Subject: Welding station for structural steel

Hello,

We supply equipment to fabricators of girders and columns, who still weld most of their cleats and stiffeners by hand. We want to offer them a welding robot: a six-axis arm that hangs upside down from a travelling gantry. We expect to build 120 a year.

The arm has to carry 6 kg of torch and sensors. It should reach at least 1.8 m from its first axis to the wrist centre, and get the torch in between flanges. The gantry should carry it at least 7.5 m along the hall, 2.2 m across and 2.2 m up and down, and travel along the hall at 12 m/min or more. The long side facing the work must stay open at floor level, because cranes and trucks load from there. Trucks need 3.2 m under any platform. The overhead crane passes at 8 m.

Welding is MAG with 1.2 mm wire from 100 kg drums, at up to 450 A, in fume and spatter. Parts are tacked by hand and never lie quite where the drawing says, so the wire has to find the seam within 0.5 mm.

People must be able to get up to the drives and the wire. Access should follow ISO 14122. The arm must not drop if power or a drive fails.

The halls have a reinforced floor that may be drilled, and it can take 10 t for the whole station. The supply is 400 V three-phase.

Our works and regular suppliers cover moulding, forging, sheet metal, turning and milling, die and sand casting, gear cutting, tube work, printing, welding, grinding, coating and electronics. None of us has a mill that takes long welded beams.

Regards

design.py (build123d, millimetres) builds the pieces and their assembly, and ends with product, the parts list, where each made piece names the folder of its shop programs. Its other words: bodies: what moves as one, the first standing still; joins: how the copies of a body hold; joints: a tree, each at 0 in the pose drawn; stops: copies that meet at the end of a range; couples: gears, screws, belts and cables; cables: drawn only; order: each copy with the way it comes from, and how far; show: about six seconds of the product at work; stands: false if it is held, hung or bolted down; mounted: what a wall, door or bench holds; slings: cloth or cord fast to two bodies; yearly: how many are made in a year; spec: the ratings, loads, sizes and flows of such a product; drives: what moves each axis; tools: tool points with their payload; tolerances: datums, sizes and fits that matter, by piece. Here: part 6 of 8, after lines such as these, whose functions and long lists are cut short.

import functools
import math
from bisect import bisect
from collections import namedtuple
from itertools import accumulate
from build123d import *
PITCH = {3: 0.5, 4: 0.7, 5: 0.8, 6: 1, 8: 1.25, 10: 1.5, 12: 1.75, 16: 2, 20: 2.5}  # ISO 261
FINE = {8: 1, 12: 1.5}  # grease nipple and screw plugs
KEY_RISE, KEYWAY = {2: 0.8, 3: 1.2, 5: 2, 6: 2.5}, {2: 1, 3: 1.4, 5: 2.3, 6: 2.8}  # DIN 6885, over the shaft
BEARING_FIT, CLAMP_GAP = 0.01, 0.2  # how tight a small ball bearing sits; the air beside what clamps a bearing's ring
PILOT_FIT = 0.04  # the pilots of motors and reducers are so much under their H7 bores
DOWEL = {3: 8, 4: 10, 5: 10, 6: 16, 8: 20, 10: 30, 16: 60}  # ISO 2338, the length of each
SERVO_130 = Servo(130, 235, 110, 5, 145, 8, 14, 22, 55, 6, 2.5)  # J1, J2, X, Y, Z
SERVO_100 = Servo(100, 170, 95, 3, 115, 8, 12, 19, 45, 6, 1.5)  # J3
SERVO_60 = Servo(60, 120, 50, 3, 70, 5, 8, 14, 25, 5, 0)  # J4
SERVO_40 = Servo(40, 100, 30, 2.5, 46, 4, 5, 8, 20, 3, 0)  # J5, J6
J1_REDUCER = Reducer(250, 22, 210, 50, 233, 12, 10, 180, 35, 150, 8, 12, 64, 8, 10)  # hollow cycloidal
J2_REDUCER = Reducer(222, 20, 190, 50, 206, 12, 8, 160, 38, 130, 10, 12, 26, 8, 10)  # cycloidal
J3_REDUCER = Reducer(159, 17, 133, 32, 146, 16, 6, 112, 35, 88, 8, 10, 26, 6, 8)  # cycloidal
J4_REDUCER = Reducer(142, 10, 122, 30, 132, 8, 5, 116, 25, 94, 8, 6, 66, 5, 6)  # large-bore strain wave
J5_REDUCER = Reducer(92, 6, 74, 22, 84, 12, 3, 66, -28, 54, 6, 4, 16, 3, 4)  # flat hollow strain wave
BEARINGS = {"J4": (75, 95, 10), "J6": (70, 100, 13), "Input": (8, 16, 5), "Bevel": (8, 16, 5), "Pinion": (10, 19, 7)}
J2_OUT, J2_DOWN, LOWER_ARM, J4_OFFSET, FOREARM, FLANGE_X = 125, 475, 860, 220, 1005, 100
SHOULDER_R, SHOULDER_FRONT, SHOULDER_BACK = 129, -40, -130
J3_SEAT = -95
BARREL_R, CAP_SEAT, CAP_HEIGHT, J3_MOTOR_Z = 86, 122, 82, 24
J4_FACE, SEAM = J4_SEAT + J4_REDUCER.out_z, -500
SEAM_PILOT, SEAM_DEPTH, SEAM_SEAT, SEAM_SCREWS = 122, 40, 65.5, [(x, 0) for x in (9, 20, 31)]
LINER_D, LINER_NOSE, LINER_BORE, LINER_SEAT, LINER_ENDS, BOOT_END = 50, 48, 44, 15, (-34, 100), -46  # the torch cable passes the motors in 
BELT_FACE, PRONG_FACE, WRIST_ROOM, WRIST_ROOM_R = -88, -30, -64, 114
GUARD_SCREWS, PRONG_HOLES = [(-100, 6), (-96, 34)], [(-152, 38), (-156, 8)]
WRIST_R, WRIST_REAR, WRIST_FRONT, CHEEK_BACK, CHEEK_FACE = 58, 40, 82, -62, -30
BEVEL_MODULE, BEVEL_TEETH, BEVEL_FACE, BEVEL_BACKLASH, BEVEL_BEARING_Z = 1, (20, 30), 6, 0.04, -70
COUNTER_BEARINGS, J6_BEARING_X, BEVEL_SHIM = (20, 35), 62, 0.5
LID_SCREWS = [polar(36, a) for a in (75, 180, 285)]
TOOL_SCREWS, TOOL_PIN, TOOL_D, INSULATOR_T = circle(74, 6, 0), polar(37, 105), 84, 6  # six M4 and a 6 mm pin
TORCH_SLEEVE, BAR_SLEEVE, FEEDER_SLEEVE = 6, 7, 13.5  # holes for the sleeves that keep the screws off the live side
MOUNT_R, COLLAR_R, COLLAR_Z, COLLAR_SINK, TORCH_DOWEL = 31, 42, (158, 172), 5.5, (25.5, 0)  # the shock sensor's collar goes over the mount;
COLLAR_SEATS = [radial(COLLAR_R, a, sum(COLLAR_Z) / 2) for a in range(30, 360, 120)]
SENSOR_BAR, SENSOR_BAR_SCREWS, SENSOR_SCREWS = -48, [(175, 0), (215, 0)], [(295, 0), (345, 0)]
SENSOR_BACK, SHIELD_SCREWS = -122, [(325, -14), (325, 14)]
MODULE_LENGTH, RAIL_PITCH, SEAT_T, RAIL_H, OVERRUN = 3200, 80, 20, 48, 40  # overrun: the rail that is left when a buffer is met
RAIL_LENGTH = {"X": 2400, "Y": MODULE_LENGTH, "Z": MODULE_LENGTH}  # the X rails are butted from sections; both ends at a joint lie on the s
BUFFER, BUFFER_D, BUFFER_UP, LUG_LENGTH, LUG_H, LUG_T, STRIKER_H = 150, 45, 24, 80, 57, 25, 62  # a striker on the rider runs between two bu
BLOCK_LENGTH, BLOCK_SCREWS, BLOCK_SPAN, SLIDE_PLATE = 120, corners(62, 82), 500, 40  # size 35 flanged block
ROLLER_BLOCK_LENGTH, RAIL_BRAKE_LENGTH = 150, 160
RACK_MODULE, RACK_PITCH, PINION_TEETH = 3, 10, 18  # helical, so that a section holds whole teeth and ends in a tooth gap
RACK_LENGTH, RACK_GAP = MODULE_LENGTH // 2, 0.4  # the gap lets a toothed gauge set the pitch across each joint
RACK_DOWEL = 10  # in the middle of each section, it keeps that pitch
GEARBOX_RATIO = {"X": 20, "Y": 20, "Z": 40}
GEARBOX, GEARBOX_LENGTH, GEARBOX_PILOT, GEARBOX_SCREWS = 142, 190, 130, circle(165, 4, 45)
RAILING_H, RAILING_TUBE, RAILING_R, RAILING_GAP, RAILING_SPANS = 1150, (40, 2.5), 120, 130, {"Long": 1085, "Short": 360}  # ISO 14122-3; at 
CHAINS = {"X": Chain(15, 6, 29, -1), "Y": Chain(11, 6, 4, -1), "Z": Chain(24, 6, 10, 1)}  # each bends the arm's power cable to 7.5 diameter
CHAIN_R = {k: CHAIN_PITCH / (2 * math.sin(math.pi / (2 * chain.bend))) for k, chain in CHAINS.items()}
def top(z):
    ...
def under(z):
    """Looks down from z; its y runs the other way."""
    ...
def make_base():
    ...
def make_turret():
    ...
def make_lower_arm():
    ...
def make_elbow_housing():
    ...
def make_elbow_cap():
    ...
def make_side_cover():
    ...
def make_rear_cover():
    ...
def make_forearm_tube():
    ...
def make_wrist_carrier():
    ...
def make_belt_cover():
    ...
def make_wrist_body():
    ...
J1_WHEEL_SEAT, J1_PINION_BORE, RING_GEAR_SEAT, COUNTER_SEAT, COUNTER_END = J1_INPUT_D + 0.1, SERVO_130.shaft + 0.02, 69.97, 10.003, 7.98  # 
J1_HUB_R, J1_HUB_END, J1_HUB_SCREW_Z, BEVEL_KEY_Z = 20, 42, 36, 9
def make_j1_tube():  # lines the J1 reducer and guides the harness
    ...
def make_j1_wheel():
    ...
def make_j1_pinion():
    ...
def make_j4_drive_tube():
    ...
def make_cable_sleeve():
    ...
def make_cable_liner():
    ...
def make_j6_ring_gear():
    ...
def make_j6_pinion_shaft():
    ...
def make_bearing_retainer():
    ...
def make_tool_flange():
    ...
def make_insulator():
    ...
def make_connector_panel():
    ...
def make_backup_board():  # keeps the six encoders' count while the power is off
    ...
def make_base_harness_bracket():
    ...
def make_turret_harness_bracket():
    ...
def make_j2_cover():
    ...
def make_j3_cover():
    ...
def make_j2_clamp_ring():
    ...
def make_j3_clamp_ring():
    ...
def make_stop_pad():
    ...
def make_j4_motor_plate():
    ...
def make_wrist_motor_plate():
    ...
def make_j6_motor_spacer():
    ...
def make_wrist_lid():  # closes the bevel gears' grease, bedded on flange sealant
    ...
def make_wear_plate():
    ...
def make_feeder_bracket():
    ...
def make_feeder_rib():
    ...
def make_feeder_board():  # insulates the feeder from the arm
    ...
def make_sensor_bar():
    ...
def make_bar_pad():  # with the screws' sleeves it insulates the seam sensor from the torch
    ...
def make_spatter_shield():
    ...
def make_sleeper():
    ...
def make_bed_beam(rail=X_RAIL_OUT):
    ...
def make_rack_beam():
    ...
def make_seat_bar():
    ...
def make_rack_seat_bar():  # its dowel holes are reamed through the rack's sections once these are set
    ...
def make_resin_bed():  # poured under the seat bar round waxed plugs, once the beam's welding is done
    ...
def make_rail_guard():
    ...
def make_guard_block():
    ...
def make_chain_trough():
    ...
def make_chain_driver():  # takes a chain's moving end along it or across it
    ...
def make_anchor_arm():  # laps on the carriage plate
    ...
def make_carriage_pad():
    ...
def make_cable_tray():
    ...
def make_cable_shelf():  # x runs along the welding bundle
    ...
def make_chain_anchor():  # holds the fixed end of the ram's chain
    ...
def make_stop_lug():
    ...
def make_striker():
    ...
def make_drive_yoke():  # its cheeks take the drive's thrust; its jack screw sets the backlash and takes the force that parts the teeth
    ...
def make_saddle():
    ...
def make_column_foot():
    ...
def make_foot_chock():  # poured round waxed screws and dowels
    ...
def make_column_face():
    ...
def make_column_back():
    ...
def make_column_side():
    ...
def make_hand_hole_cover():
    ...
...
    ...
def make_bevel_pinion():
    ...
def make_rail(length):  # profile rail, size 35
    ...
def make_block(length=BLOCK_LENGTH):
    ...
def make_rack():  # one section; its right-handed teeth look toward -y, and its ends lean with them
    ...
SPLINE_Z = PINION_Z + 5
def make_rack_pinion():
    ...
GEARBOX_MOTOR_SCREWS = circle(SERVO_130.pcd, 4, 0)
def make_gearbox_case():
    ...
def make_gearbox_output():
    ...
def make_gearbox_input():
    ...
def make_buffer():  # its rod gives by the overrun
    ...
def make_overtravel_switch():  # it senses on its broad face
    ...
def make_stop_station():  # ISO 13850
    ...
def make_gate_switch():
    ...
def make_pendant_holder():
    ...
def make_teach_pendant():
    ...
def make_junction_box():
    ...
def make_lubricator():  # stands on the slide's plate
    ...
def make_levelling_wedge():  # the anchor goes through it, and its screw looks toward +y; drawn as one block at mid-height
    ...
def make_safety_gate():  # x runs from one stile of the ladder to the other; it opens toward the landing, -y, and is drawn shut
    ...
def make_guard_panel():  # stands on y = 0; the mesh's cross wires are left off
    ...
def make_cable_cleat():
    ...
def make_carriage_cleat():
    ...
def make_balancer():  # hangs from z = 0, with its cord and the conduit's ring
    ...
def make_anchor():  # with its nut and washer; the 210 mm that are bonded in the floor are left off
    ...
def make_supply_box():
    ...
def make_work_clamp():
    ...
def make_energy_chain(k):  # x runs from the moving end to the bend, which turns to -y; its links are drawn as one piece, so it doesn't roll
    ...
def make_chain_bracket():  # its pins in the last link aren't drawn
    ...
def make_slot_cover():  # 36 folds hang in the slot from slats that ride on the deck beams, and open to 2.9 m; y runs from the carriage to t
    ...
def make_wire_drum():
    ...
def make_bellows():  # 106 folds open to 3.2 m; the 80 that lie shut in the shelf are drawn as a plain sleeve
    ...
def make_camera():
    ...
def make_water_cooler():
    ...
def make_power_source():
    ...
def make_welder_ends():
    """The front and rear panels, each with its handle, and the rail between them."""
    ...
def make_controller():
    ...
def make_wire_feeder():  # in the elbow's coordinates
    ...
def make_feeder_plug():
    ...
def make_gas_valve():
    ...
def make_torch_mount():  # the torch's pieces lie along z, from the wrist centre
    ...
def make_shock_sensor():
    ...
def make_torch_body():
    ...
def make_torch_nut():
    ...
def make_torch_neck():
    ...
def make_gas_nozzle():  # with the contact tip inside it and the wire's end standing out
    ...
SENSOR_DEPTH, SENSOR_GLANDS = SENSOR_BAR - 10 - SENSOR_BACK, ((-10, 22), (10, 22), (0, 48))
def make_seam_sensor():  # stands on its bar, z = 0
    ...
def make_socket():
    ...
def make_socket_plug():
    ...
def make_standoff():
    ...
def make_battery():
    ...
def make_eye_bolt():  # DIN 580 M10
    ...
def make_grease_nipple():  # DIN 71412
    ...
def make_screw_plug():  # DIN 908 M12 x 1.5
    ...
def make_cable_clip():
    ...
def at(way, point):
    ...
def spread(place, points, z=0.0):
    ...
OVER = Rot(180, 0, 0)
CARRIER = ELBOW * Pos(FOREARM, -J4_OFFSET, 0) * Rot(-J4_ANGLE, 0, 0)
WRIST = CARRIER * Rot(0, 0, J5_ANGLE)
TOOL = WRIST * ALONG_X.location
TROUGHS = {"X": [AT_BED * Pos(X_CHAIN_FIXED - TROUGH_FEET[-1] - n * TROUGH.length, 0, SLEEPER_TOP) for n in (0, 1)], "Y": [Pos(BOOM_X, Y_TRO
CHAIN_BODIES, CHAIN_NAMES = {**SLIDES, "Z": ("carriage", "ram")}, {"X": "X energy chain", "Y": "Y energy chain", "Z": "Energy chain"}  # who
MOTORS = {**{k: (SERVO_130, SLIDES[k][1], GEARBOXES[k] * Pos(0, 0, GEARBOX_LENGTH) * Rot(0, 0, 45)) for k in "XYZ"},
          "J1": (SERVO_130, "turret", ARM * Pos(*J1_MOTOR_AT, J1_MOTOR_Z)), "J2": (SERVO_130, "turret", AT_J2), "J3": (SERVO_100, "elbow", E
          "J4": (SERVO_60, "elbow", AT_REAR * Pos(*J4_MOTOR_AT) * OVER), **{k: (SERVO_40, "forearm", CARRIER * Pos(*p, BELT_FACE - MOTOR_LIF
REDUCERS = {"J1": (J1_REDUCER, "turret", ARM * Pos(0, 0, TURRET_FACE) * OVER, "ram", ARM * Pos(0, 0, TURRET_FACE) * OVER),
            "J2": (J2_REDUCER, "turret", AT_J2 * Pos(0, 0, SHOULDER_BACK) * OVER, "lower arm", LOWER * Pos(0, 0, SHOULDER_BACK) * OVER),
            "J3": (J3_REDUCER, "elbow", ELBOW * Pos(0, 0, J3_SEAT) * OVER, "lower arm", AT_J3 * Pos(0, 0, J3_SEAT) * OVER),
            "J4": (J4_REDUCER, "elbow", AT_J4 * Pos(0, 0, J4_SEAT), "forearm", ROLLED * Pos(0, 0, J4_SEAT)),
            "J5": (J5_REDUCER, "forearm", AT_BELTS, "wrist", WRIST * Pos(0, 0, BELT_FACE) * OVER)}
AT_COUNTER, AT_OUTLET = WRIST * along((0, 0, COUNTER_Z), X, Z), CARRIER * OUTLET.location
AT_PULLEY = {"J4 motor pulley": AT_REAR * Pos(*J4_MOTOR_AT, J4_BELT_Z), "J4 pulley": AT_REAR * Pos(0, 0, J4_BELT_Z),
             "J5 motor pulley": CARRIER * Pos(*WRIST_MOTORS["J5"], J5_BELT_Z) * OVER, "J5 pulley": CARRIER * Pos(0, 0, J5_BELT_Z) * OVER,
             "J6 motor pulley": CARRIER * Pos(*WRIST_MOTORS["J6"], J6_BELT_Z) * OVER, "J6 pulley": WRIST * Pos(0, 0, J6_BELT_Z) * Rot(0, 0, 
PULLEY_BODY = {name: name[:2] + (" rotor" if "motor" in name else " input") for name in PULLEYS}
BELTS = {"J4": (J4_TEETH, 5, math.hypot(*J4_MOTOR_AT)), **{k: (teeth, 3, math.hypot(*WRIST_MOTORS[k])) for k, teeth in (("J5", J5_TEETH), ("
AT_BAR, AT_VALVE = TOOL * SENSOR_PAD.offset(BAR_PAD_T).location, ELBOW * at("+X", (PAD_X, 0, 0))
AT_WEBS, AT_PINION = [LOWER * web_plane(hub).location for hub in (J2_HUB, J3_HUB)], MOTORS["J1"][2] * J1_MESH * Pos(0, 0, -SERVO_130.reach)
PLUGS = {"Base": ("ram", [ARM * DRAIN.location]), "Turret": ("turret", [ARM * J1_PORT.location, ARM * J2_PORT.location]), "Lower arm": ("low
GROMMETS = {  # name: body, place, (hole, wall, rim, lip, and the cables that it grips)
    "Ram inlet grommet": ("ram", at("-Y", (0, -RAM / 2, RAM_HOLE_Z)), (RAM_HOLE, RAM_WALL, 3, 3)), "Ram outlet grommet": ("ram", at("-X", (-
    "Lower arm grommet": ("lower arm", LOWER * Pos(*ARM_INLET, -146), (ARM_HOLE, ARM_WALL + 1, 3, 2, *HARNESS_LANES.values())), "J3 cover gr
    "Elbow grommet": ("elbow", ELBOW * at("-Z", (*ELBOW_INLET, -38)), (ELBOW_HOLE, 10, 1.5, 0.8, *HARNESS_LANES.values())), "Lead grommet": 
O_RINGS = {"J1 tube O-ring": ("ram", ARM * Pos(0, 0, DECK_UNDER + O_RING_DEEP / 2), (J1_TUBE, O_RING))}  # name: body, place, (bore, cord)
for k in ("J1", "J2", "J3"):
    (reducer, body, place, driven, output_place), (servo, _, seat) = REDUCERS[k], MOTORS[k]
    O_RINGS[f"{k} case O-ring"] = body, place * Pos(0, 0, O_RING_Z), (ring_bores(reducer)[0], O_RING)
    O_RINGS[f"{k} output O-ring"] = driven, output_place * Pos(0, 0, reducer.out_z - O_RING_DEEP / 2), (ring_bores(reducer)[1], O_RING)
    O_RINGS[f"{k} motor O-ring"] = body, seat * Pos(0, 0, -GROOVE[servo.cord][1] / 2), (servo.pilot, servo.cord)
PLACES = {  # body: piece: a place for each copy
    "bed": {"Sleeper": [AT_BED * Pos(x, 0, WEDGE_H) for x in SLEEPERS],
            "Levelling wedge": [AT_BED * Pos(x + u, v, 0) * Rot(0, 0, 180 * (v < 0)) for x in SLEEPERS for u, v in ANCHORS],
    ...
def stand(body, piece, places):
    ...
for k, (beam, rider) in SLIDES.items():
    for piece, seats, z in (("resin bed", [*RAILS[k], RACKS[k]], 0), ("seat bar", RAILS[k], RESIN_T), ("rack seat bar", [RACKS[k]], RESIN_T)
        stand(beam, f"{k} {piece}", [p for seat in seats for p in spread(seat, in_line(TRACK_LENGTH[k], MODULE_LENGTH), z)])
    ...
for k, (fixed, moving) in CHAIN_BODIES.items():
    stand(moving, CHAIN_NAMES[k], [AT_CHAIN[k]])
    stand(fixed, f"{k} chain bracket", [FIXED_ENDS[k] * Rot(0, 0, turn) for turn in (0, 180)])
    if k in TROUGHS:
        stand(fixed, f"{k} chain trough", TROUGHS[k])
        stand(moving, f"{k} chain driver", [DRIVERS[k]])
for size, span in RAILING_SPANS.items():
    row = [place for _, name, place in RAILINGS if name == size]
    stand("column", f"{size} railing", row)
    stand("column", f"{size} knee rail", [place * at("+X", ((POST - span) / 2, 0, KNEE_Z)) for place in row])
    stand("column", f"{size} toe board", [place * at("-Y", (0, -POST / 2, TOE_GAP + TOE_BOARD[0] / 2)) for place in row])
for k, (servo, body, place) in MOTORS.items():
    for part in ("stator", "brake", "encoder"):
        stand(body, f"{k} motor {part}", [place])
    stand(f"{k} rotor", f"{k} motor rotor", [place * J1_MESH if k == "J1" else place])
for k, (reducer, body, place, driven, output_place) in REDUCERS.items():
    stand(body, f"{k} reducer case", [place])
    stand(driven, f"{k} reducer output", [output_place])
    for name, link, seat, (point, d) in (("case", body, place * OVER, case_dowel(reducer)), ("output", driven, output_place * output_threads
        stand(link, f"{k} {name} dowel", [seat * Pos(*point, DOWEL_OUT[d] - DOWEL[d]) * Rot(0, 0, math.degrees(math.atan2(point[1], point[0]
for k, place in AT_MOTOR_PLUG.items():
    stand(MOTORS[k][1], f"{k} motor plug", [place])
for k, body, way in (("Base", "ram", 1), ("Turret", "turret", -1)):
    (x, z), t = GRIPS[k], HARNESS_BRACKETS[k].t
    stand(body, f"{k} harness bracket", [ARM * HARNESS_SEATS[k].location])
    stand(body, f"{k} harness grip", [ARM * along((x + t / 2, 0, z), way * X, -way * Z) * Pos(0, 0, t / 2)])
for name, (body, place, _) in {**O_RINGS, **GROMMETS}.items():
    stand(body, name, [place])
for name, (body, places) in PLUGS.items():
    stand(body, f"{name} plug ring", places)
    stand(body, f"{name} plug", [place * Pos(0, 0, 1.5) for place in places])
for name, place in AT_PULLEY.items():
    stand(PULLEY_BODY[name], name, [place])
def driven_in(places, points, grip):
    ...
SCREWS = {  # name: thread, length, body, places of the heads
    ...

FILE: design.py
    "Torch screw": (4, 20, "tool", spread(TOOL, TOOL_SCREWS, FLANGE_X + INSULATOR_T + 8.5)),
    "Collar screw": (5, 16, "tool", [TOOL * seat.offset(-COLLAR_SINK).location for seat in COLLAR_SEATS]),
    "Bar screw": (5, 25, "tool", spread(AT_BAR, SENSOR_BAR_SCREWS, 11.5)),
    "Sensor screw": (5, 20, "tool", spread(AT_BAR * OVER, SENSOR_SCREWS)),
    "Shield screw": (4, 10, "tool", spread(AT_BAR, SHIELD_SCREWS, 13 + SENSOR_DEPTH)),
}
BUTTON_SCREWS = {"Seam screw": (6, 12, "forearm", driven_in([CARRIER * at(way, (SEAM, 0, 0)) for way in ("+Z", "-Z")], SEAM_SCREWS, SEAM_SEAT)),
                 "Lid screw": (3, 8, "wrist", spread(WRIST, LID_SCREWS, CHEEK_FACE + 2)), "Wear plate screw": (4, 8, "forearm", spread(CARRIER, GUARD_SCREWS, WRIST_ROOM + 1))}
SET_SCREWS = {**{f"{name} screw": (p.screw, p.screw + 1 + (p.screw > 3), PULLEY_BODY[name], [AT_PULLEY[name] * at("+Y", (0, p.bore / 2 - 0.5 * (not p.key) + p.screw + 1 + (p.screw > 3), p.screw_z))])
                 for name, p in PULLEYS.items() if p.screw}, "Bevel gear screw": (3, 3, "J6 pinion", [AT_COUNTER * at("+X", (COUNTER_END / 2 + 3, 0, BEVEL_SCREW_X))]),
              "J1 pinion screw": (6, 6, "J1 rotor", [AT_PINION * at("+X", (SERVO_130.shaft / 2 + KEY_RISE[6] + 6, 0, J1_HUB_SCREW_Z))])}
FASTENERS = {**SCREWS, **BUTTON_SCREWS, **SET_SCREWS}
for name, (_, _, body, places) in FASTENERS.items():
    stand(body, name, places)
AT = {piece: places for pieces in PLACES.values() for piece, places in pieces.items()}

SLIDE_NAMES = lambda piece: [f"{k} {piece}" for k in "XYZ" if f"{k} {piece}" in AT]
DOWELS = {"Seam dowel": 4, "Flange dowel": 4, "Torch dowel": 4, "Foot dowel": 16, "Head dowel": 16, **dict.fromkeys(SLIDE_NAMES("yoke dowel") + SLIDE_NAMES("striker dowel"), 10),
          **dict.fromkeys(SLIDE_NAMES("rack dowel"), RACK_DOWEL)}
DIAMOND_PINS = {f"{k} {part} dowel": d for k, (r, *_) in REDUCERS.items() for part, d in (("case", r.dowel), ("output", r.out_dowel))}
USES = {  # a piece that serves in several places, and those places
    **{piece.capitalize(): SLIDE_NAMES(piece) for piece in ("resin bed", "drive yoke", "jack screw", "jack nut", "lubricator", "overtravel switch",
                                                            "chain trough", "chain driver", "chain bracket", "seat bar", "rack seat bar", "pinion screw", "pinion washer")},
    "Chain screw": [*SLIDE_NAMES("chain screw"), *SLIDE_NAMES("bracket screw"), "Shelf screw"],
    "Sheet screw": [*SLIDE_NAMES("trough screw"), "Hand hole screw", "Junction box screw", "Riser tray screw", "Boom tray screw", "Base harness screw", "Turret harness screw"],
    "Rail screw": [*SLIDE_NAMES("rail screw"), "Anchor arm screw"], "Block screw": [*SLIDE_NAMES("block screw"), "Rail brake screw", *SLIDE_NAMES("striker screw")],
    "Gearbox screw": [*SLIDE_NAMES("gearbox screw"), *SLIDE_NAMES("yoke screw"), "Apron pad screw", "Driver pad screw"], "Motor screw": [f"{k} motor screw" for k, (s, _, _) in MOTORS.items() if s.screw == 8],
    "Wrist motor screw": ["J5 motor screw", "J6 motor screw"], "Input screw": ["J2 input screw", "J3 input screw"], "Wrist motor plug": ["J5 motor plug", "J6 motor plug"],
    "Screw M5 x 16": ["Camera screw", "Rear cover screw", "J4 plate screw", "Collar screw"], "Screw M4 x 12": ["Stop pad screw", "Drive tube screw", "Wrist plate screw"],
    "Screw M4 x 10": ["Socket screw", "Battery screw", "Shield screw", "Deck station screw", "Floor station screw", "Gate switch screw"],
    "Switch screw": [*SLIDE_NAMES("switch screw"), "Sleeve screw"], "Levelling screw": ["Foot levelling screw", "Head levelling screw"], "Cleat screw": ["Cable cleat screw", "Carriage cleat screw"],
    "Washer M20": ["Foot washer", "Head washer", "Nut washer"], "Plug ring": [f"{name} plug ring" for name in PLUGS], "Earth stud": ["Bed earth stud", "Column earth stud"], "Weld stud": ["Deck stud", "Drum stud"],
    "Stop plate": ["Deck stop plate", "Floor stop plate"], "Stop station": ["Deck stop station", "Floor stop station"], "Carriage pad": ["Apron pad", "Driver pad"],
    "Cable tray": ["Riser tray", "Boom tray"], "Harness grip": ["Base harness grip", "Turret harness grip"],
    **{f"{kind} {d} mm": [use for use, size in pins.items() if size == d] for kind, pins in (("Dowel", DOWELS), ("Diamond pin", DIAMOND_PINS)) for d in pins.values()}}
PIECE = {use: piece for piece, uses in USES.items() for use in uses}


def copies(name, shape):
    return [place * shape for use in USES.get(name, [name]) for place in AT[use]]


def screws(name):
    use = USES.get(name, [name])[0]
    make = make_screw if use in SCREWS else make_button_screw if use in BUTTON_SCREWS else make_set_screw
    return copies(name, make(*FASTENERS[use][:2]))


if __name__ == "__main__":
    assembly = Compound(children=[
        *copies("Sleeper", make_sleeper()),  # Sleeper
        *copies("Levelling wedge", make_levelling_wedge()),  # Levelling wedge
        *copies("Bed beam", make_bed_beam()),  # Bed beam
        *copies("Rack beam", make_rack_beam()),  # Rack beam
        *copies("Guard block", make_guard_block()),  # Guard block
        *copies("Rail guard", make_rail_guard()),  # Rail guard
        *screws("Rail guard screw"),  # Rail guard screw
        *copies("Anchor", make_anchor()),  # Anchor
        *copies("Supply box", make_supply_box()),  # Supply box
        *copies("Stop post", make_stop_post()),  # Stop post
        *copies("Stop plate", make_stop_plate()),  # Stop plate
        *copies("Stop station", make_stop_station()),  # Stop station
        *copies("Pendant holder", make_pendant_holder()),  # Pendant holder
        *copies("Teach pendant", make_teach_pendant()),  # Teach pendant
        *copies("Work clamp", make_work_clamp()),  # Work clamp
        *copies("Earth stud", make_dowel(12, 20)),  # Earth stud
        *copies("Seat bar", make_seat_bar()),  # Seat bar
        *copies("Rack seat bar", make_rack_seat_bar()),  # Rack seat bar
        *copies("Resin bed", make_resin_bed()),  # Resin bed
        *copies("X rail", make_rail(RAIL_LENGTH["X"])),  # X rail
        *copies("X rack", make_rack()),  # X rack
        *copies("X stop lug", make_stop_lug()),  # X stop lug
        *copies("X buffer", make_buffer()),  # X buffer
        *copies("Chain trough", make_chain_trough()),  # Chain trough
        *screws("Sheet screw"),  # Sheet screw
        *copies("Chain driver", make_chain_driver()),  # Chain driver
        *copies("X energy chain", make_energy_chain("X")),  # X energy chain
        *screws("Chain screw"),  # Chain screw
        *copies("Chain bracket", make_chain_bracket()),  # Chain bracket
        *screws("Rail screw"),  # Rail screw
        *copies("Saddle", make_saddle()),  # Saddle
        *copies("Column foot", make_column_foot()),  # Column foot
        *copies("Foot chock", make_foot_chock()),  # Foot chock
        *screws("Levelling screw"),  # Levelling screw
        *copies("Dowel 16 mm", make_clocking_dowel(16)),  # Dowel 16 mm
        *copies("Column face", make_column_face()),  # Column face
        *copies("Column back", make_column_back()),  # Column back
        *copies("Column side", make_column_side()),  # Column side
        *copies("Head side", make_head_side()),  # Head side
        *copies("Head front", make_head_front()),  # Head front
        *copies("Head back", make_head_back()),  # Head back
        *copies("Head rib", make_head_rib()),  # Head rib
        *copies("Hand hole cover", make_hand_hole_cover()),  # Hand hole cover
        *copies("Head flange", make_head_flange()),  # Head flange
        *copies("Head chock", make_head_chock()),  # Head chock
        *copies("Boom flange", make_boom_flange()),  # Boom flange
        *copies("Head nut", make_nut(20, 30, 18)),  # Head nut
        *copies("Washer M20", ring(21, 37, 3)),  # Washer M20
        *copies("Boom", make_boom()),  # Boom
        *copies("Boom cap", make_boom_cap()),  # Boom cap
        *copies("Cable tray", make_cable_tray()),  # Cable tray
        *copies("Cable cleat", make_cable_cleat()),  # Cable cleat
        *screws("Cleat screw"),  # Cleat screw
        *copies("Deck beam", make_deck_beam()),  # Deck beam
        *copies("Deck end", make_deck_end()),  # Deck end
        *copies("Short deck rib", make_short_deck_rib()),  # Short deck rib
        *copies("Long deck rib", make_long_deck_rib()),  # Long deck rib
        *copies("Narrow deck sheet", make_narrow_deck_sheet()),  # Narrow deck sheet
        *copies("Wide deck sheet", make_wide_deck_sheet()),  # Wide deck sheet
        *copies("Narrow front sheet", make_narrow_front_sheet()),  # Narrow front sheet
        *copies("Wide front sheet", make_wide_front_sheet()),  # Wide front sheet
        *copies("Deck hanger", make_deck_hanger()),  # Deck hanger
        *copies("Weld stud", make_dowel(20, 45)),  # Weld stud
        *copies("Long railing", make_long_railing()),  # Long railing
        *copies("Short railing", make_short_railing()),  # Short railing
        *copies("Long knee rail", make_long_knee_rail()),  # Long knee rail
        *copies("Short knee rail", make_short_knee_rail()),  # Short knee rail
        *copies("Long toe board", make_long_toe_board()),  # Long toe board
        *copies("Short toe board", make_short_toe_board()),  # Short toe board
        *copies("Railing tie", make_railing_tie()),  # Railing tie
        *copies("Guard panel", make_guard_panel()),  # Guard panel
        *copies("Landing foot", make_landing_foot()),  # Landing foot
        *copies("Landing bearer", make_landing_bearer()),  # Landing bearer
        *copies("Rear landing bearer", make_rear_landing_bearer()),  # Rear landing bearer
        *copies("Short landing joist", make_short_landing_joist()),  # Short landing joist
        *copies("Long landing joist", make_long_landing_joist()),  # Long landing joist
        *copies("Stair joist", make_stair_joist()),  # Stair joist
        *copies("Stair header", make_stair_header()),  # Stair header
        *copies("Landing", make_landing()),  # Landing
        *copies("Stair landing", make_stair_landing()),  # Stair landing
        *copies("Safety gate", make_safety_gate()),  # Safety gate
        *copies("Gate switch", make_gate_switch()),  # Gate switch
        *copies("Stringer", make_stringer()),  # Stringer
        *copies("Narrow tread", make_narrow_tread()),  # Narrow tread
        *copies("Wide tread", make_wide_tread()),  # Wide tread
        *copies("Stair rail", make_stair_rail()),  # Stair rail
        *copies("Stair knee rail", make_stair_knee_rail()),  # Stair knee rail
        *copies("Conduit jib", make_conduit_jib()),  # Conduit jib
        *copies("Balancer", make_balancer()),  # Balancer
        *screws("Balancer screw"),  # Balancer screw
        *copies("Ladder stile", make_ladder_stile()),  # Ladder stile
        *copies("Ladder rung", make_ladder_rung()),  # Ladder rung
        *copies("Ladder tie", make_ladder_tie()),  # Ladder tie
        *copies("Cage hoop", make_cage_hoop()),  # Cage hoop
        *copies("Cage strap", make_cage_strap()),  # Cage strap

        *copies("Top ladder tie", make_top_ladder_tie()),  # Top ladder tie
        *copies("Welder tray", make_welder_tray()),  # Welder tray
        *copies("Tray tie", make_tray_tie()),  # Tray tie
        *copies("Tray bearer", make_tray_bearer()),  # Tray bearer
        *copies("Tray brace", make_tray_brace()),  # Tray brace
        *copies("Water cooler", make_water_cooler()),  # Water cooler
        *copies("Power source", make_power_source()),  # Power source
        *copies("Welder ends", make_welder_ends()),  # Welder ends
        *copies("Controller", make_controller()),  # Controller
        *copies("Wire drum", make_wire_drum()),  # Wire drum
        *copies("Slot cover", make_slot_cover()),  # Slot cover
        *copies("X striker", make_striker()),  # X striker
        *copies("X block", make_block(ROLLER_BLOCK_LENGTH)),  # X block
        *copies("X gearbox case", make_gearbox_case()),  # X gearbox case
        *copies("Drive yoke", make_drive_yoke()),  # Drive yoke
        *copies("Dowel 10 mm", make_clocking_dowel(10)),  # Dowel 10 mm
        *copies("Diamond pin 10 mm", make_diamond_pin(10)),  # Diamond pin 10 mm
        *screws("Jack screw"),  # Jack screw
        *copies("Jack nut", make_nut(10, 16, 8.4)),  # Jack nut
        *copies("Lubricator", make_lubricator()),  # Lubricator
        *copies("Overtravel switch", make_overtravel_switch()),  # Overtravel switch
        *screws("Switch screw"),  # Switch screw
        *copies("Y rail", make_rail(RAIL_LENGTH["Y"])),  # Y rail
        *copies("Y rack", make_rack()),  # Y rack
        *copies("Y stop lug", make_stop_lug()),  # Y stop lug
        *copies("Y buffer", make_buffer()),  # Y buffer
        *copies("Y energy chain", make_energy_chain("Y")),  # Y energy chain
        *copies("X motor stator", make_servo_stator(SERVO_130)),  # X motor stator
        *copies("X motor brake", make_servo_brake(SERVO_130)),  # X motor brake
        *copies("X motor encoder", make_servo_encoder(SERVO_130)),  # X motor encoder
        *screws("Block screw"),  # Block screw
        *screws("Gearbox screw"),  # Gearbox screw
        *screws("Motor screw"),  # Motor screw
        *screws("Foot screw"),  # Foot screw
        *screws("Head screw"),  # Head screw
        *screws("Welder screw"),  # Welder screw
        *copies("Carriage plate", make_carriage_plate()),  # Carriage plate
        *copies("Apron", make_apron()),  # Apron
        *copies("Carriage pad", make_carriage_pad()),  # Carriage pad
        *copies("Cable shelf", make_cable_shelf()),  # Cable shelf
        *copies("Carriage cleat", make_carriage_cleat()),  # Carriage cleat
        *copies("Anchor arm", make_anchor_arm()),  # Anchor arm
        *copies("Chain anchor", make_chain_anchor()),  # Chain anchor
        *copies("Rail brake", make_block(RAIL_BRAKE_LENGTH)),  # Rail brake
        *copies("Junction box", make_junction_box()),  # Junction box
        *copies("Y striker", make_striker()),  # Y striker
        *copies("Y block", make_block()),  # Y block
        *copies("Y gearbox case", make_gearbox_case()),  # Y gearbox case
        *copies("Z striker", make_striker()),  # Z striker
        *copies("Z block", make_block()),  # Z block
        *copies("Z gearbox case", make_gearbox_case()),  # Z gearbox case
        *copies("Y motor stator", make_servo_stator(SERVO_130)),  # Y motor stator
        *copies("Y motor brake", make_servo_brake(SERVO_130)),  # Y motor brake
        *copies("Y motor encoder", make_servo_encoder(SERVO_130)),  # Y motor encoder
        *copies("Z motor stator", make_servo_stator(SERVO_130)),  # Z motor stator
        *copies("Z motor brake", make_servo_brake(SERVO_130)),  # Z motor brake
        *copies("Z motor encoder", make_servo_encoder(SERVO_130)),  # Z motor encoder
        *copies("Ram", make_ram()),  # Ram
        *copies("Ram nose", make_ram_nose()),  # Ram nose
        *copies("Ram end plate", make_ram_end_plate()),  # Ram end plate
        *copies("Chain tray", make_chain_tray()),  # Chain tray
        *copies("Energy chain", make_energy_chain("Z")),  # Energy chain
        *copies("Bellows shelf", make_bellows_shelf()),  # Bellows shelf
        *copies("Bellows", make_bellows()),  # Bellows
        *copies("Camera foot", make_camera_foot()),  # Camera foot
        *copies("Camera stub", make_camera_stub()),  # Camera stub
        *copies("Camera post", make_camera_post()),  # Camera post
        *copies("Camera cap", make_camera_cap()),  # Camera cap
        *copies("Camera arm", make_camera_arm()),  # Camera arm
        *copies("Camera plate", make_camera_plate()),  # Camera plate
        *copies("Camera", make_camera()),  # Camera
        *copies("Base", make_base()),  # Base
        *copies("Base dowel", make_dowel(8, 30)),  # Base dowel
        *copies("J1 tube", make_j1_tube()),  # J1 tube
        *copies("Harness grip", make_harness_grip()),  # Harness grip
        *copies("Base harness bracket", make_base_harness_bracket()),  # Base harness bracket
        *copies("Turret harness bracket", make_turret_harness_bracket()),  # Turret harness bracket
        *copies("Connector panel", make_connector_panel()),  # Connector panel
        *copies("Socket", make_socket()),  # Socket
        *copies("Socket plug", make_socket_plug()),  # Socket plug
        *copies("Signal socket", make_socket()),  # Signal socket
        *copies("Signal plug", make_socket_plug()),  # Signal plug
        *copies("Standoff", make_standoff()),  # Standoff
        *copies("Backup board", make_backup_board()),  # Backup board
        *copies("Battery", make_battery()),  # Battery
        *copies("Z rail", make_rail(RAIL_LENGTH["Z"])),  # Z rail
        *copies("Z rack", make_rack()),  # Z rack
        *copies("Z stop lug", make_stop_lug()),  # Z stop lug
        *copies("Z buffer", make_buffer()),  # Z buffer
        *copies("J1 reducer output", make_reducer_output(J1_REDUCER)),  # J1 reducer output
        *copies("J1 tube O-ring", make_o_ring(*O_RINGS["J1 tube O-ring"][2])),  # J1 tube O-ring
        *copies("J1 output O-ring", make_o_ring(*O_RINGS["J1 output O-ring"][2])),  # J1 output O-ring
        *copies("Ram inlet grommet", make_grommet(*GROMMETS["Ram inlet grommet"][2])),  # Ram inlet grommet
        *copies("Ram outlet grommet", make_grommet(*GROMMETS["Ram outlet grommet"][2])),  # Ram outlet grommet
        *copies("Plug ring", ring(12.1, 15.5, 1.5)),  # Plug ring
        *copies("Base plug", make_screw_plug()),  # Base plug
        *screws("J1 output screw"),  # J1 output screw
        *screws("Camera foot screw"),  # Camera foot screw
        *screws("Screw M5 x 16"),  # Screw M5 x 16
        *screws("Base screw"),  # Base screw
        *screws("J1 tube screw"),  # J1 tube screw
        *screws("Panel screw"),  # Panel screw
        *screws("Screw M4 x 10"),  # Screw M4 x 10
        *screws("Board screw"),  # Board screw
        *copies("Turret", make_turret()),  # Turret
        *copies("J1 tube seal", make_shaft_seal(60, 80, 8)),  # J1 tube seal
        *copies("Stop pad", make_stop_pad()),  # Stop pad
        *copies("Eye bolt", make_eye_bolt()),  # Eye bolt
        *copies("Grease nipple", make_grease_nipple()),  # Grease nipple
        *copies("J1 motor stator", make_servo_stator(SERVO_130, J1_PLUG_TURN)),  # J1 motor stator
        *copies("J1 motor brake", make_servo_brake(SERVO_130)),  # J1 motor brake
        *copies("J1 motor encoder", make_servo_encoder(SERVO_130, J1_PLUG_TURN)),  # J1 motor encoder
        *copies("J2 motor stator", make_servo_stator(SERVO_130)),  # J2 motor stator
        *copies("J2 motor brake", make_servo_brake(SERVO_130)),  # J2 motor brake
        *copies("J2 motor encoder", make_servo_encoder(SERVO_130)),  # J2 motor encoder
        *copies("J1 reducer case", make_reducer_case(J1_REDUCER)),  # J1 reducer case
        *copies("Diamond pin 8 mm", make_diamond_pin(8)),  # Diamond pin 8 mm
        *copies("J2 reducer case", make_reducer_case(J2_REDUCER)),  # J2 reducer case
        *copies("J1 case O-ring", make_o_ring(*O_RINGS["J1 case O-ring"][2])),  # J1 case O-ring
        *copies("J1 motor O-ring", make_o_ring(*O_RINGS["J1 motor O-ring"][2])),  # J1 motor O-ring
        *copies("J2 case O-ring", make_o_ring(*O_RINGS["J2 case O-ring"][2])),  # J2 case O-ring
        *copies("J2 motor O-ring", make_o_ring(*O_RINGS["J2 motor O-ring"][2])),  # J2 motor O-ring
        *copies("Turret plug", make_screw_plug()),  # Turret plug
        *screws("J1 case screw"),  # J1 case screw
        *screws("J2 case screw"),  # J2 case screw
        *screws("Screw M4 x 12"),  # Screw M4 x 12
        *copies("J1 reducer input", make_j1_input()),  # J1 reducer input
        *copies("J1 wheel", make_j1_wheel()),  # J1 wheel
        *screws("J1 wheel screw"),  # J1 wheel screw
        *copies("J1 pinion", make_j1_pinion()),  # J1 pinion
        *copies("J1 motor rotor", make_servo_rotor(SERVO_130)),  # J1 motor rotor
        *screws("J1 pinion screw"),  # J1 pinion screw
        *copies("J2 reducer input", make_input_gear(SERVO_130, -SHOULDER_BACK)),  # J2 reducer input
        *copies("J2 motor rotor", make_servo_rotor(SERVO_130)),  # J2 motor rotor
        *screws("Input screw"),  # Input screw
        *copies("J3 reducer input", make_input_gear(SERVO_100, J3_MOTOR_Z - J3_SEAT)),  # J3 reducer input
        *copies("J3 motor rotor", make_servo_rotor(SERVO_100)),  # J3 motor rotor
        *copies("Lower arm", make_lower_arm()),  # Lower arm
        *copies("J2 cover", make_j2_cover()),  # J2 cover
        *copies("J3 cover", make_j3_cover()),  # J3 cover
        *copies("Cable clip", make_cable_clip()),  # Cable clip
        *copies("J2 clamp ring", make_j2_clamp_ring()),  # J2 clamp ring
        *copies("J3 clamp ring", make_j3_clamp_ring()),  # J3 clamp ring
        *copies("J2 reducer output", make_reducer_output(J2_REDUCER)),  # J2 reducer output
        *copies("J3 reducer output", make_reducer_output(J3_REDUCER)),  # J3 reducer output
        *copies("J2 output O-ring", make_o_ring(*O_RINGS["J2 output O-ring"][2])),  # J2 output O-ring
        *copies("J3 output O-ring", make_o_ring(*O_RINGS["J3 output O-ring"][2])),  # J3 output O-ring
        *copies("Lower arm grommet", make_grommet(*GROMMETS["Lower arm grommet"][2])),  # Lower arm grommet
        *copies("J3 cover grommet", make_grommet(*GROMMETS["J3 cover grommet"][2])),  # J3 cover grommet
        *copies("Lower arm plug", make_screw_plug()),  # Lower arm plug
        *screws("J2 output screw"),  # J2 output screw
        *screws("J3 output screw"),  # J3 output screw
        *screws("Hub cover screw"),  # Hub cover screw
        *screws("Earth screw"),  # Earth screw
        *screws("Clip screw"),  # Clip screw
        *copies("Elbow housing", make_elbow_housing()),  # Elbow housing
        *copies("Elbow cap", make_elbow_cap()),  # Elbow cap
        *copies("Side cover", make_side_cover()),  # Side cover
        *copies("Rear cover", make_rear_cover()),  # Rear cover
        *copies("J4 motor plate", make_j4_motor_plate()),  # J4 motor plate
        *copies("J4 belt", make_belt(*BELTS["J4"])),  # J4 belt
        *copies("J4 bearing outer ring", make_outer_ring(*BEARINGS["J4"])),  # J4 bearing outer ring
        *copies("Gas valve", make_gas_valve()),  # Gas valve
        *copies("Feeder bracket", make_feeder_bracket()),  # Feeder bracket
        *copies("Feeder rib", make_feeder_rib()),  # Feeder rib
        *copies("Feeder board", make_feeder_board()),  # Feeder board
        *copies("Feeder sleeve", make_insulating_sleeve(10, FEEDER_SLEEVE, 3.8, 24, 3)),  # Feeder sleeve
        *copies("Feeder washer", ring(10.5, 20, 2)),  # Feeder washer
        *copies("Wire feeder", make_wire_feeder()),  # Wire feeder
        *copies("Feeder plug", make_feeder_plug()),  # Feeder plug
        *copies("J3 motor stator", make_servo_stator(SERVO_100)),  # J3 motor stator
        *copies("J3 motor brake", make_servo_brake(SERVO_100)),  # J3 motor brake
        *copies("J3 motor encoder", make_servo_encoder(SERVO_100)),  # J3 motor encoder
        *copies("J3 motor plug", make_motor_plug(SERVO_100)),  # J3 motor plug
        *copies("J4 motor stator", make_servo_stator(SERVO_60)),  # J4 motor stator
        *copies("J4 motor brake", make_servo_brake(SERVO_60)),  # J4 motor brake
        *copies("J4 motor encoder", make_servo_encoder(SERVO_60)),  # J4 motor encoder
        *copies("J4 motor plug", make_motor_plug(SERVO_60)),  # J4 motor plug
        *copies("J3 reducer case", make_reducer_case(J3_REDUCER)),  # J3 reducer case
        *copies("Diamond pin 6 mm", make_diamond_pin(6)),  # Diamond pin 6 mm
        *copies("J4 reducer case", make_reducer_case(J4_REDUCER)),  # J4 reducer case
        *copies("Diamond pin 5 mm", make_diamond_pin(5)),  # Diamond pin 5 mm
        *copies("J3 case O-ring", make_o_ring(*O_RINGS["J3 case O-ring"][2])),  # J3 case O-ring
        *copies("J3 motor O-ring", make_o_ring(*O_RINGS["J3 motor O-ring"][2])),  # J3 motor O-ring
        *copies("Elbow grommet", make_grommet(*GROMMETS["Elbow grommet"][2])),  # Elbow grommet
        *copies("Lead grommet", make_grommet(*GROMMETS["Lead grommet"][2])),  # Lead grommet
        *copies("Elbow plug", make_screw_plug()),  # Elbow plug
        *screws("J4 motor screw"),  # J4 motor screw
        *screws("J3 case screw"),  # J3 case screw
        *screws("J4 case screw"),  # J4 case screw
        *screws("Cap screw"),  # Cap screw
        *screws("Side cover screw"),  # Side cover screw
        *screws("Bracket screw"),  # Bracket screw
        *screws("Feeder screw"),  # Feeder screw
        *screws("Valve screw"),  # Valve screw
        *copies("J4 reducer input", make_j4_input()),  # J4 reducer input
        *copies("J4 drive tube", make_j4_drive_tube()),  # J4 drive tube
        *copies("J4 bearing inner ring", make_inner_ring(*BEARINGS["J4"])),  # J4 bearing inner ring
        *copies("J4 spacer", ring(75.1, 81, 5)),  # J4 spacer
        *copies("J4 pulley", make_pulley(PULLEYS["J4 pulley"])),  # J4 pulley
        *screws("J4 pulley screw"),  # J4 pulley screw
        *copies("Forearm tube", make_forearm_tube()),  # Forearm tube
        *copies("Cable sleeve", make_cable_sleeve()),  # Cable sleeve
        *copies("Wrist carrier", make_wrist_carrier()),  # Wrist carrier
        *copies("Cable liner", make_cable_liner()),  # Cable liner
        *copies("Cable boot", make_cable_boot()),  # Cable boot
        *copies("Belt cover", make_belt_cover()),  # Belt cover
        *copies("Wear plate", make_wear_plate()),  # Wear plate
        *copies("Wrist motor plate", make_wrist_motor_plate()),  # Wrist motor plate
        *copies("J6 motor spacer", make_j6_motor_spacer()),  # J6 motor spacer
        *copies("Dowel 4 mm", make_clocking_dowel(4)),  # Dowel 4 mm
        *copies("Diamond pin 4 mm", make_diamond_pin(4)),  # Diamond pin 4 mm
        *copies("J5 belt", make_belt(*BELTS["J5"])),  # J5 belt
        *copies("J6 belt", make_belt(*BELTS["J6"])),  # J6 belt
        *copies("J5 motor stator", make_servo_stator(SERVO_40)),  # J5 motor stator
        *copies("J5 motor brake", make_servo_brake(SERVO_40)),  # J5 motor brake
        *copies("J5 motor encoder", make_servo_encoder(SERVO_40)),  # J5 motor encoder
        *copies("Wrist motor plug", make_motor_plug(SERVO_40)),  # Wrist motor plug
        *copies("J6 motor stator", make_servo_stator(SERVO_40)),  # J6 motor stator
        *copies("J6 motor brake", make_servo_brake(SERVO_40)),  # J6 motor brake
        *copies("J6 motor encoder", make_servo_encoder(SERVO_40)),  # J6 motor encoder
        *copies("J4 reducer output", make_reducer_output(J4_REDUCER)),  # J4 reducer output
        *copies("J5 reducer case", make_reducer_case(J5_REDUCER)),  # J5 reducer case
        *copies("Diamond pin 3 mm", make_diamond_pin(3)),  # Diamond pin 3 mm
        *screws("Wrist motor screw"),  # Wrist motor screw
        *screws("J5 case screw"),  # J5 case screw
        *screws("J4 output screw"),  # J4 output screw
        *screws("J6 spacer screw"),  # J6 spacer screw
        *screws("Belt cover screw"),  # Belt cover screw
        *screws("Seam screw"),  # Seam screw
        *screws("Wear plate screw"),  # Wear plate screw
        *copies("J5 reducer input", make_j5_input()),  # J5 reducer input
        *copies("Input bearing outer ring", make_outer_ring(*BEARINGS["Input"])),  # Input bearing outer ring
        *copies("J5 pulley", make_pulley(PULLEYS["J5 pulley"])),  # J5 pulley
        *screws("J5 pulley screw"),  # J5 pulley screw
        *copies("Bevel pinion", make_bevel_pinion()),  # Bevel pinion
        *copies("Input bearing inner ring", make_inner_ring(*BEARINGS["Input"])),  # Input bearing inner ring
        *copies("Bevel bearing inner ring", make_inner_ring(*BEARINGS["Bevel"])),  # Bevel bearing inner ring
        *copies("J6 pulley key", make_key()),  # J6 pulley key
        *copies("J6 pulley", make_pulley(PULLEYS["J6 pulley"])),  # J6 pulley
        *screws("J6 pulley screw"),  # J6 pulley screw
        *copies("Wrist body", make_wrist_body()),  # Wrist body
        *copies("Wrist lid", make_wrist_lid()),  # Wrist lid
        *copies("Bevel bearing outer ring", make_outer_ring(*BEARINGS["Bevel"])),  # Bevel bearing outer ring
        *copies("Bore plug", make_sealing_cap()),  # Bore plug
        *copies("Pinion bearing outer ring", make_outer_ring(*BEARINGS["Pinion"])),  # Pinion bearing outer ring
        *copies("Pinion outer spacer", ring(16.5, 18.9, 8)),  # Pinion outer spacer
        *copies("J6 bearing outer ring", make_outer_ring(*BEARINGS["J6"])),  # J6 bearing outer ring
        *copies("J6 seal", make_shaft_seal(56, 64, 4)),  # J6 seal
        *copies("Bearing retainer", make_bearing_retainer()),  # Bearing retainer
        *copies("J5 reducer output", make_reducer_output(J5_REDUCER)),  # J5 reducer output
        *screws("J5 output screw"),  # J5 output screw
        *screws("Retainer screw"),  # Retainer screw
        *screws("Lid screw"),  # Lid screw
        *copies("J6 pinion shaft", make_j6_pinion_shaft()),  # J6 pinion shaft
        *copies("Pinion bearing inner ring", make_inner_ring(*BEARINGS["Pinion"])),  # Pinion bearing inner ring
        *copies("Pinion spacer", ring(10.1, 12.5, 8)),  # Pinion spacer
        *copies("Bevel shim", ring(8.1, 12, BEVEL_SHIM)),  # Bevel shim
        *copies("Bevel gear", make_bevel_gear()),  # Bevel gear
        *copies("Bevel key", make_key()),  # Bevel key
        *screws("Bevel gear screw"),  # Bevel gear screw
        *copies("J6 ring gear", make_j6_ring_gear()),  # J6 ring gear
        *copies("J6 bearing inner ring", make_inner_ring(*BEARINGS["J6"])),  # J6 bearing inner ring
        *copies("Tool flange", make_tool_flange()),  # Tool flange
        *copies("Tool pin", make_dowel(6, 16)),  # Tool pin
        *copies("Insulator", make_insulator()),  # Insulator
        *copies("Torch sleeve", make_insulating_sleeve(4, TORCH_SLEEVE, 12.5, 9, 1.5)),  # Torch sleeve
        *copies("Torch mount", make_torch_mount()),  # Torch mount
        *copies("Shock sensor", make_shock_sensor()),  # Shock sensor
        *copies("Torch body", make_torch_body()),  # Torch body
        *copies("Torch nut", make_torch_nut()),  # Torch nut
        *copies("Torch neck", make_torch_neck()),  # Torch neck
        *copies("Gas nozzle", make_gas_nozzle()),  # Gas nozzle
        *copies("Sensor bar", make_sensor_bar()),  # Sensor bar
        *copies("Bar pad", make_bar_pad()),  # Bar pad
        *copies("Bar sleeve", make_insulating_sleeve(5, BAR_SLEEVE, 11.5, 12, 1.5)),  # Bar sleeve
        *copies("Seam sensor", make_seam_sensor()),  # Seam sensor
        *copies("Spatter shield", make_spatter_shield()),  # Spatter shield
        *screws("Flange screw"),  # Flange screw
        *screws("Torch screw"),  # Torch screw
        *screws("Bar screw"),  # Bar screw
        *screws("Sensor screw"),  # Sensor screw
        *copies("X gearbox output", make_gearbox_output()),  # X gearbox output
        *copies("X rack pinion", make_rack_pinion()),  # X rack pinion
        *copies("Pinion washer", ring(10.5, 38, 4)),  # Pinion washer
        *screws("Pinion screw"),  # Pinion screw
        *copies("X gearbox input", make_gearbox_input()),  # X gearbox input
        *copies("X motor rotor", make_servo_rotor(SERVO_130)),  # X motor rotor
        *copies("Y gearbox output", make_gearbox_output()),  # Y gearbox output
        *copies("Y rack pinion", make_rack_pinion()),  # Y rack pinion
        *copies("Y gearbox input", make_gearbox_input()),  # Y gearbox input
        *copies("Y motor rotor", make_servo_rotor(SERVO_130)),  # Y motor rotor
        *copies("Z gearbox output", make_gearbox_output()),  # Z gearbox output
        *copies("Z rack pinion", make_rack_pinion()),  # Z rack pinion
        *copies("Z gearbox input", make_gearbox_input()),  # Z gearbox input
        *copies("Z motor rotor", make_servo_rotor(SERVO_130)),  # Z motor rotor
        *copies("J4 motor rotor", make_servo_rotor(SERVO_60)),  # J4 motor rotor
        *copies("J4 motor pulley", make_pulley(PULLEYS["J4 motor pulley"])),  # J4 motor pulley
        *screws("J4 motor pulley screw"),  # J4 motor pulley screw
        *copies("J5 motor rotor", make_servo_rotor(SERVO_40)),  # J5 motor rotor
        *copies("J5 motor pulley", make_pulley(PULLEYS["J5 motor pulley"])),  # J5 motor pulley
        *screws("J5 motor pulley screw"),  # J5 motor pulley screw
        *copies("J6 motor rotor", make_servo_rotor(SERVO_40)),  # J6 motor rotor
        *copies("J6 motor pulley", make_pulley(PULLEYS["J6 motor pulley"])),  # J6 motor pulley
        *screws("J6 motor pulley screw"),  # J6 motor pulley screw
    ])

# ================================================================ the product
GREY, BLUE, YELLOW, BLACK = "#d9dbe0 paint", "#1763a6 paint", "#e0a020 paint", "black paint"
S235, IRON, CAST_ALU, ALU, ALLOY = "mild steel S235", "ductile iron", "aluminium A356", "aluminium 6061-T6", "alloy steel 42CrMo4"

MADE = [  # material, finish, pieces
    (IRON, GREY, ["Base", "Turret"]),
    (CAST_ALU, GREY, ["Lower arm", "Elbow housing", "Elbow cap", "Side cover", "Rear cover", "Forearm tube", "Wrist carrier", "Belt cover", "Wrist body"]),
    (ALU, GREY, ["J2 cover", "J3 cover", "Wrist lid"]),
    (ALU, "aluminium", ["J4 drive tube", "Sensor bar", "J6 motor spacer"]),
    (ALU, "black aluminium", ["Bearing retainer"]),
    ("steel C45", "steel", ["J1 tube", "Tool flange"]),
    ("steel C45", "blackened steel", ["J2 clamp ring", "J3 clamp ring"]),
    (ALLOY, "steel", ["J1 wheel", "J1 pinion", "J6 ring gear", "J6 pinion shaft"]),
    ("acetal (POM)", "white plastic", ["Cable sleeve", "Cable liner", "Stop pad"]),
    ("phenolic laminate", "black plastic", ["Insulator", "Feeder board", "Bar pad"]),
    ("stainless steel 304", "stainless steel", ["Wear plate", "J4 motor plate", "Wrist motor plate"]),
    ("copper", "copper", ["Spatter shield"]),
    ("FR4", "green plastic", ["Backup board"]),
    (S235, GREY, ["Connector panel", "Base harness bracket", "Turret harness bracket"]),
    (S235, BLACK, ["Feeder bracket", "Feeder rib", "Bellows shelf"]),
    (S235, "blackened steel", SLIDE_NAMES("drive yoke")),
    (S235, BLUE, ["Sleeper", "Bed beam", "Rack beam", "Guard block", "Saddle", "Column foot", "Column face", "Column back", "Column side", "Head side", "Head front", "Head back", "Head rib", "Head flange",
                  "Boom flange", "Boom", "Boom cap", "Cable tray", "Ram", "Ram nose", "Ram end plate", *SLIDE_NAMES("seat bar"), *SLIDE_NAMES("rack seat bar"), *SLIDE_NAMES("stop lug"), "X striker"]),
    (S235, YELLOW, ["Deck beam", "Deck end", "Short deck rib", "Long deck rib", "Narrow deck sheet", "Wide deck sheet", "Deck hanger", "Ladder stile", "Ladder rung", "Ladder tie", "Cage hoop",
                    "Cage strap", "Welder tray", "Tray tie", "Tray bearer", "Tray brace", "Carriage plate", "Y striker", "Z striker", "Apron", "Chain tray",
                    "Camera foot", "Camera stub", "Camera post", "Camera cap", "Camera arm", "Camera plate", "Rail guard", "Hand hole cover", "Conduit jib",
                    *(f"{size} {piece}" for size in RAILING_SPANS for piece in ("railing", "knee rail", "toe board")), *(f"{k} chain {piece}" for k in TROUGHS for piece in ("trough", "driver")),
                    "Landing foot", "Landing bearer", "Rear landing bearer", "Short landing joist", "Long landing joist", "Stair joist", "Stair header", "Landing", "Stair landing", "Stringer", "Narrow tread", "Wide tread",
                    "Narrow front sheet", "Wide front sheet", "Railing tie",
                    "Stair rail", "Stair knee rail", "Top ladder tie", "Anchor arm", "Chain anchor", "Carriage pad", "Cable shelf", "Stop post", "Stop plate"]),  # what is walked on has grit in its paint
]


def xyz(vector):
    return [round(v, 4) + 0.0 for v in vector]


def spot(place, *point):
    return xyz((place * Pos(*point)).position)


def heading(place, *way):
    return xyz(((place * Pos(*way)).position - place.position).normalized())


def threads(plane, points, m, depth, male=False, pitch=PITCH):
    return [{"male": male, "d": m, "pitch": pitch.get(m, 1), "from": spot(plane.location, *p, 0), "to": spot(plane.location, *p, -depth)} for p in points]


def bought(name, finish, grams, material="steel", *tapping, **more):
    return {"bought": name, "finish": finish, "material": material, "grams": grams, **({"threads": sum(tapping, [])} if tapping else {}), **more}


def bought_dowel(d):
    return {"bought": f"ISO2338 {d}x{DOWEL[d]}"}


def servo_pieces(k, s):
    watts, torque, fastest, brake, grams = {130: (3000, 9.55, 5000, 12, 11500), 100: (1500, 4.77, 5000, 8, 5500), 60: (400, 1.27, 6000, 1.27, 1700), 40: (150, 0.48, 6000, 0.48, 750)}[s.frame]
    name = f"AC servo motor {s.frame} mm 200 V {watts} W, {torque} Nm at 3000 rpm, {fastest} rpm at most, with {'shaft seal, ' * bool(s.cord)}24 V brake {brake} Nm, absolute encoder and keyed, latching plug"
    return {f"{k} motor stator": bought(name, BLACK, 0.58 * grams), f"{k} motor brake": bought(name, BLACK, 0.16 * grams), f"{k} motor encoder": bought(name, BLACK, 0.04 * grams, "aluminium"),
            f"{k} motor rotor": bought(name, "steel", 0.22 * grams, "steel", *[threads(under(-s.reach), [(0, 0)], 6, 14)] * bool(s.cord)),
            **({f"{k} motor plug": bought(name, "black plastic", s.frame / 5, "PA6")} if s in MOTOR_SOCKETS else {})}


def reducer_pieces(k, name, grams, *input_threads):
    r = REDUCERS[k][0]
    return {f"{k} reducer case": bought(name, GREY, grams[0]), f"{k} reducer output": bought(name, "steel", grams[1], "steel", threads(*output_threads(r))),
            f"{k} reducer input": bought(name, "steel", grams[2], "steel", *input_threads)}


BLOCK_THREADS = threads(top(RAIL_H), BLOCK_SCREWS, 10, 18)

def slide_pieces(k):
    rack = f"helical rack and pinion set module {RACK_MODULE}, {PINION_TEETH} teeth, hardened, 16 kN, in sections {RACK_LENGTH} long with ends machined for joining"
    gearbox = f"planetary gearbox 142, {GEARBOX_RATIO[k]}:1, 650 Nm, with splined output"
    guide, block, grams = ("roller", "long flanged roller runner block size 35, C 73 kN", 2700) if k == "X" else ("profile", "flanged ball runner block size 35", 1750)
    chain = f"energy chain 200 x 56, radius {CHAIN_R[k]:.0f}, {sum(CHAINS[k][:3])} links, with end brackets and strain relief combs"
    rail = f"{guide} rail size 35, {RAIL_LENGTH[k]} long, {'section of a matched set with ground butt ends, ' * (k == 'X')}with cover strip"
    return {f"{k} rail": bought(rail, "steel", 6.3 * RAIL_LENGTH[k]),
            f"{k} block": bought(f"{block}, with steel scrapers and lubricant reservoirs", "steel", grams, "steel", BLOCK_THREADS),
            f"{k} resin bed": bought("pourable epoxy chocking resin", "grey plastic", 1500, "resin"), f"{k} jack nut": {"bought": "ISO4032 M10"},
            f"{k} lubricator": bought("gas-driven single-point lubricator 60 ml with rack brush, M12", "light grey plastic", 220, "PA6", threads(top(0), [(0, 0)], 12, 14, True)),
            f"{k} overtravel switch": bought("flat inductive proximity switch 32 x 20 x 8, sensing 4 mm on its broad face, 24 V, normally closed", "black plastic", 30, "PA6"),
            CHAIN_NAMES[k]: bought(chain, "black plastic", 265 * sum(CHAINS[k][:3]), "PA6"), f"{k} chain bracket": bought(chain, "zinc steel", 225),
            f"{k} rack": bought(rack, "steel", 5.9 * RACK_LENGTH), f"{k} rack pinion": bought(rack, "steel", 480),
            f"{k} gearbox case": bought(gearbox, BLACK, 9000, "steel", threads(top(GEARBOX_LENGTH), GEARBOX_MOTOR_SCREWS, 8, 18)),
            f"{k} gearbox output": bought(gearbox, "steel", 6500, "steel", threads(under(SPLINE_Z + CLAMP_GAP), [(0, 0)], 10, 20)), f"{k} gearbox input": bought(gearbox, "steel", 700),
            f"{k} pinion washer": bought("shaft end washer 10.5 x 38 x 4", "steel", 33),
            f"{k} buffer": bought(f"hydraulic safety buffer {BUFFER_D} x {BUFFER}, stroke {OVERRUN}, 800 J, with M10 stud", "blackened steel", 1100, "steel", threads(top(0), [(0, 0)], 10, 15, True))}


def bearing_pieces(k, name, grams):
    return {f"{k} bearing {ring} ring": bought(name, "steel", share * grams) for ring, share in (("inner", 0.35), ("outer", 0.65))}


TORCH, WELDER, FEEDER = "water-cooled robot torch 500 A with shock sensor", "MAG power source 400 V 500 A with water cooler", "robot wire feeder 24 V 90 W, four rolls"
CONNECTOR = "heavy-duty connector size 16B, 400 V, 6 poles of 40 A (80 A for seconds), 36 of 10 A (25 A) and earth, keyed and latched"
SIGNAL_CONNECTOR = "heavy-duty connector size 16B, 250 V, 72 poles of 10 A and earth, keyed and latched"
BEVELS = f"bevel gear pair module {BEVEL_MODULE}, {BEVEL_TEETH[0]} and {BEVEL_TEETH[1]} teeth, case-hardened and lapped"
BOUGHT = {
    **{name: {"bought": f"{standard} M{m}x{length}"} for table, standard in ((SCREWS, "ISO4762"), (BUTTON_SCREWS, "ISO7380"), (SET_SCREWS, "ISO4026")) for name, (m, length, _, _) in table.items()},
    "Head nut": {"bought": "ISO4032 M20"}, "Feeder washer": {"bought": "ISO7089 M10"}, "Base dowel": {"bought": "ISO2338 8x30"}, **{name: bought_dowel(d) for name, d in DOWELS.items()},
    **{name: bought(f"hardened diamond locating pin {d} x {DOWEL[d]}, shank m6, head {d - PILOT_FIT:g}", "steel", round(d * d * DOWEL[d] / 200, 1)) for name, d in DIAMOND_PINS.items()},
    "Tool pin": bought("insulating dowel pin 6 x 16 of zirconia", "white plastic", 2.7, "ceramic"), "Bevel shim": bought("shim ring 8 x 12, 0.3 to 0.7 thick, chosen to set the backlash", "steel", 0.2),
    "Bar sleeve": bought("insulating sleeve with collar for M5", "black plastic", 0.6, "phenolic laminate"),
    **{name: {"bought": "ISO7089 M20"} for name in ("Head washer", "Nut washer", "Foot washer")},
    **{name: bought(f"O-ring {d:g} x {cord} NBR", "black rubber", round(d * cord ** 2 / 320, 1), "rubber NBR") for name, (_, _, (d, cord)) in O_RINGS.items()},
    **{name: bought(f"slit rubber grommet for a {hole} mm hole in a {wall} mm wall" + ", with strain relief sleeves and tie for two cables" * bool(gripped), "black rubber",
                    round(hole * rim * (wall + 8) / 250) + 6 * bool(gripped), "rubber CR") for name, (_, _, (hole, wall, rim, _, *gripped)) in GROMMETS.items()},
    **{f"{name} plug": bought("screw plug DIN 908 M12 x 1.5", "zinc steel", 13, "steel", threads(top(0), [(0, 0)], 12, 12, True, FINE)) for name in PLUGS},
    **{f"{name} plug ring": bought("flat sealing ring DIN 7603 12 x 15.5 x 1.5", "copper", 1, "copper") for name in PLUGS},
    **{name: bought("parallel key DIN 6885 A 2 x 2 x 10", "steel", 0.3) for name in ("Bevel key", "J6 pulley key")},
    **{f"{name} earth stud": bought("weld stud M12 x 20 for an earth wire", "zinc steel", 18) for name in ("Bed", "Column")},
    "Torch sleeve": bought("insulating sleeve with collar for M4", "black plastic", 0.5, "phenolic laminate"), "Feeder sleeve": bought("insulating sleeve with collar for M10", "black plastic", 2, "phenolic laminate"),
    "Harness grip": bought("slit rubber cable insert 52 for six leads", "black rubber", 45, "rubber CR"), "Cable boot": bought(f"push-on diaphragm cable boot for a tube of {LINER_NOSE}", "black rubber", 12, "rubber CR"),
    "J4 spacer": bought("spacer ring 75 x 81 x 5", "steel", 28),
    "Anchor": bought("bonded anchor M24 with nut and washer", "zinc steel", 460), "Work clamp": bought("welding work clamp 600 A", "brass", 1100, "brass"),
    "Supply box": bought("supply box with fused isolator 400 V 3 x 63 A, earth bar, two-channel terminals for fence, light barrier and external stops, terminals for the truck signal, and a gas tap on its outside", "grey paint", 9000),
    "Stop station": bought("emergency stop station 68 x 68 with 40 mm mushroom head, two normally closed contacts 24 V 3 A and two cable glands", "#d8203c plastic", 190, "PC"),
    "Teach pendant": bought("teach pendant 24 V 15 W with emergency stop, mode key, reset and three-position enabling switch", "dark grey plastic", 1100, "ABS"),
    "Pendant holder": bought("holder for the teach pendant", "black plastic", 230, "ABS"),
    "Gate switch": bought("coded non-contact safety switch 88 x 25 x 18, 24 V, two channels, 12 mm assured, with its actuator", "#d8203c plastic", 110, "PA6"),
    "Guard panel": bought("machine guard panel 900 x 1800, steel tube frame 20 x 20 with welded mesh 10 x 50 x 2", YELLOW, 9700),
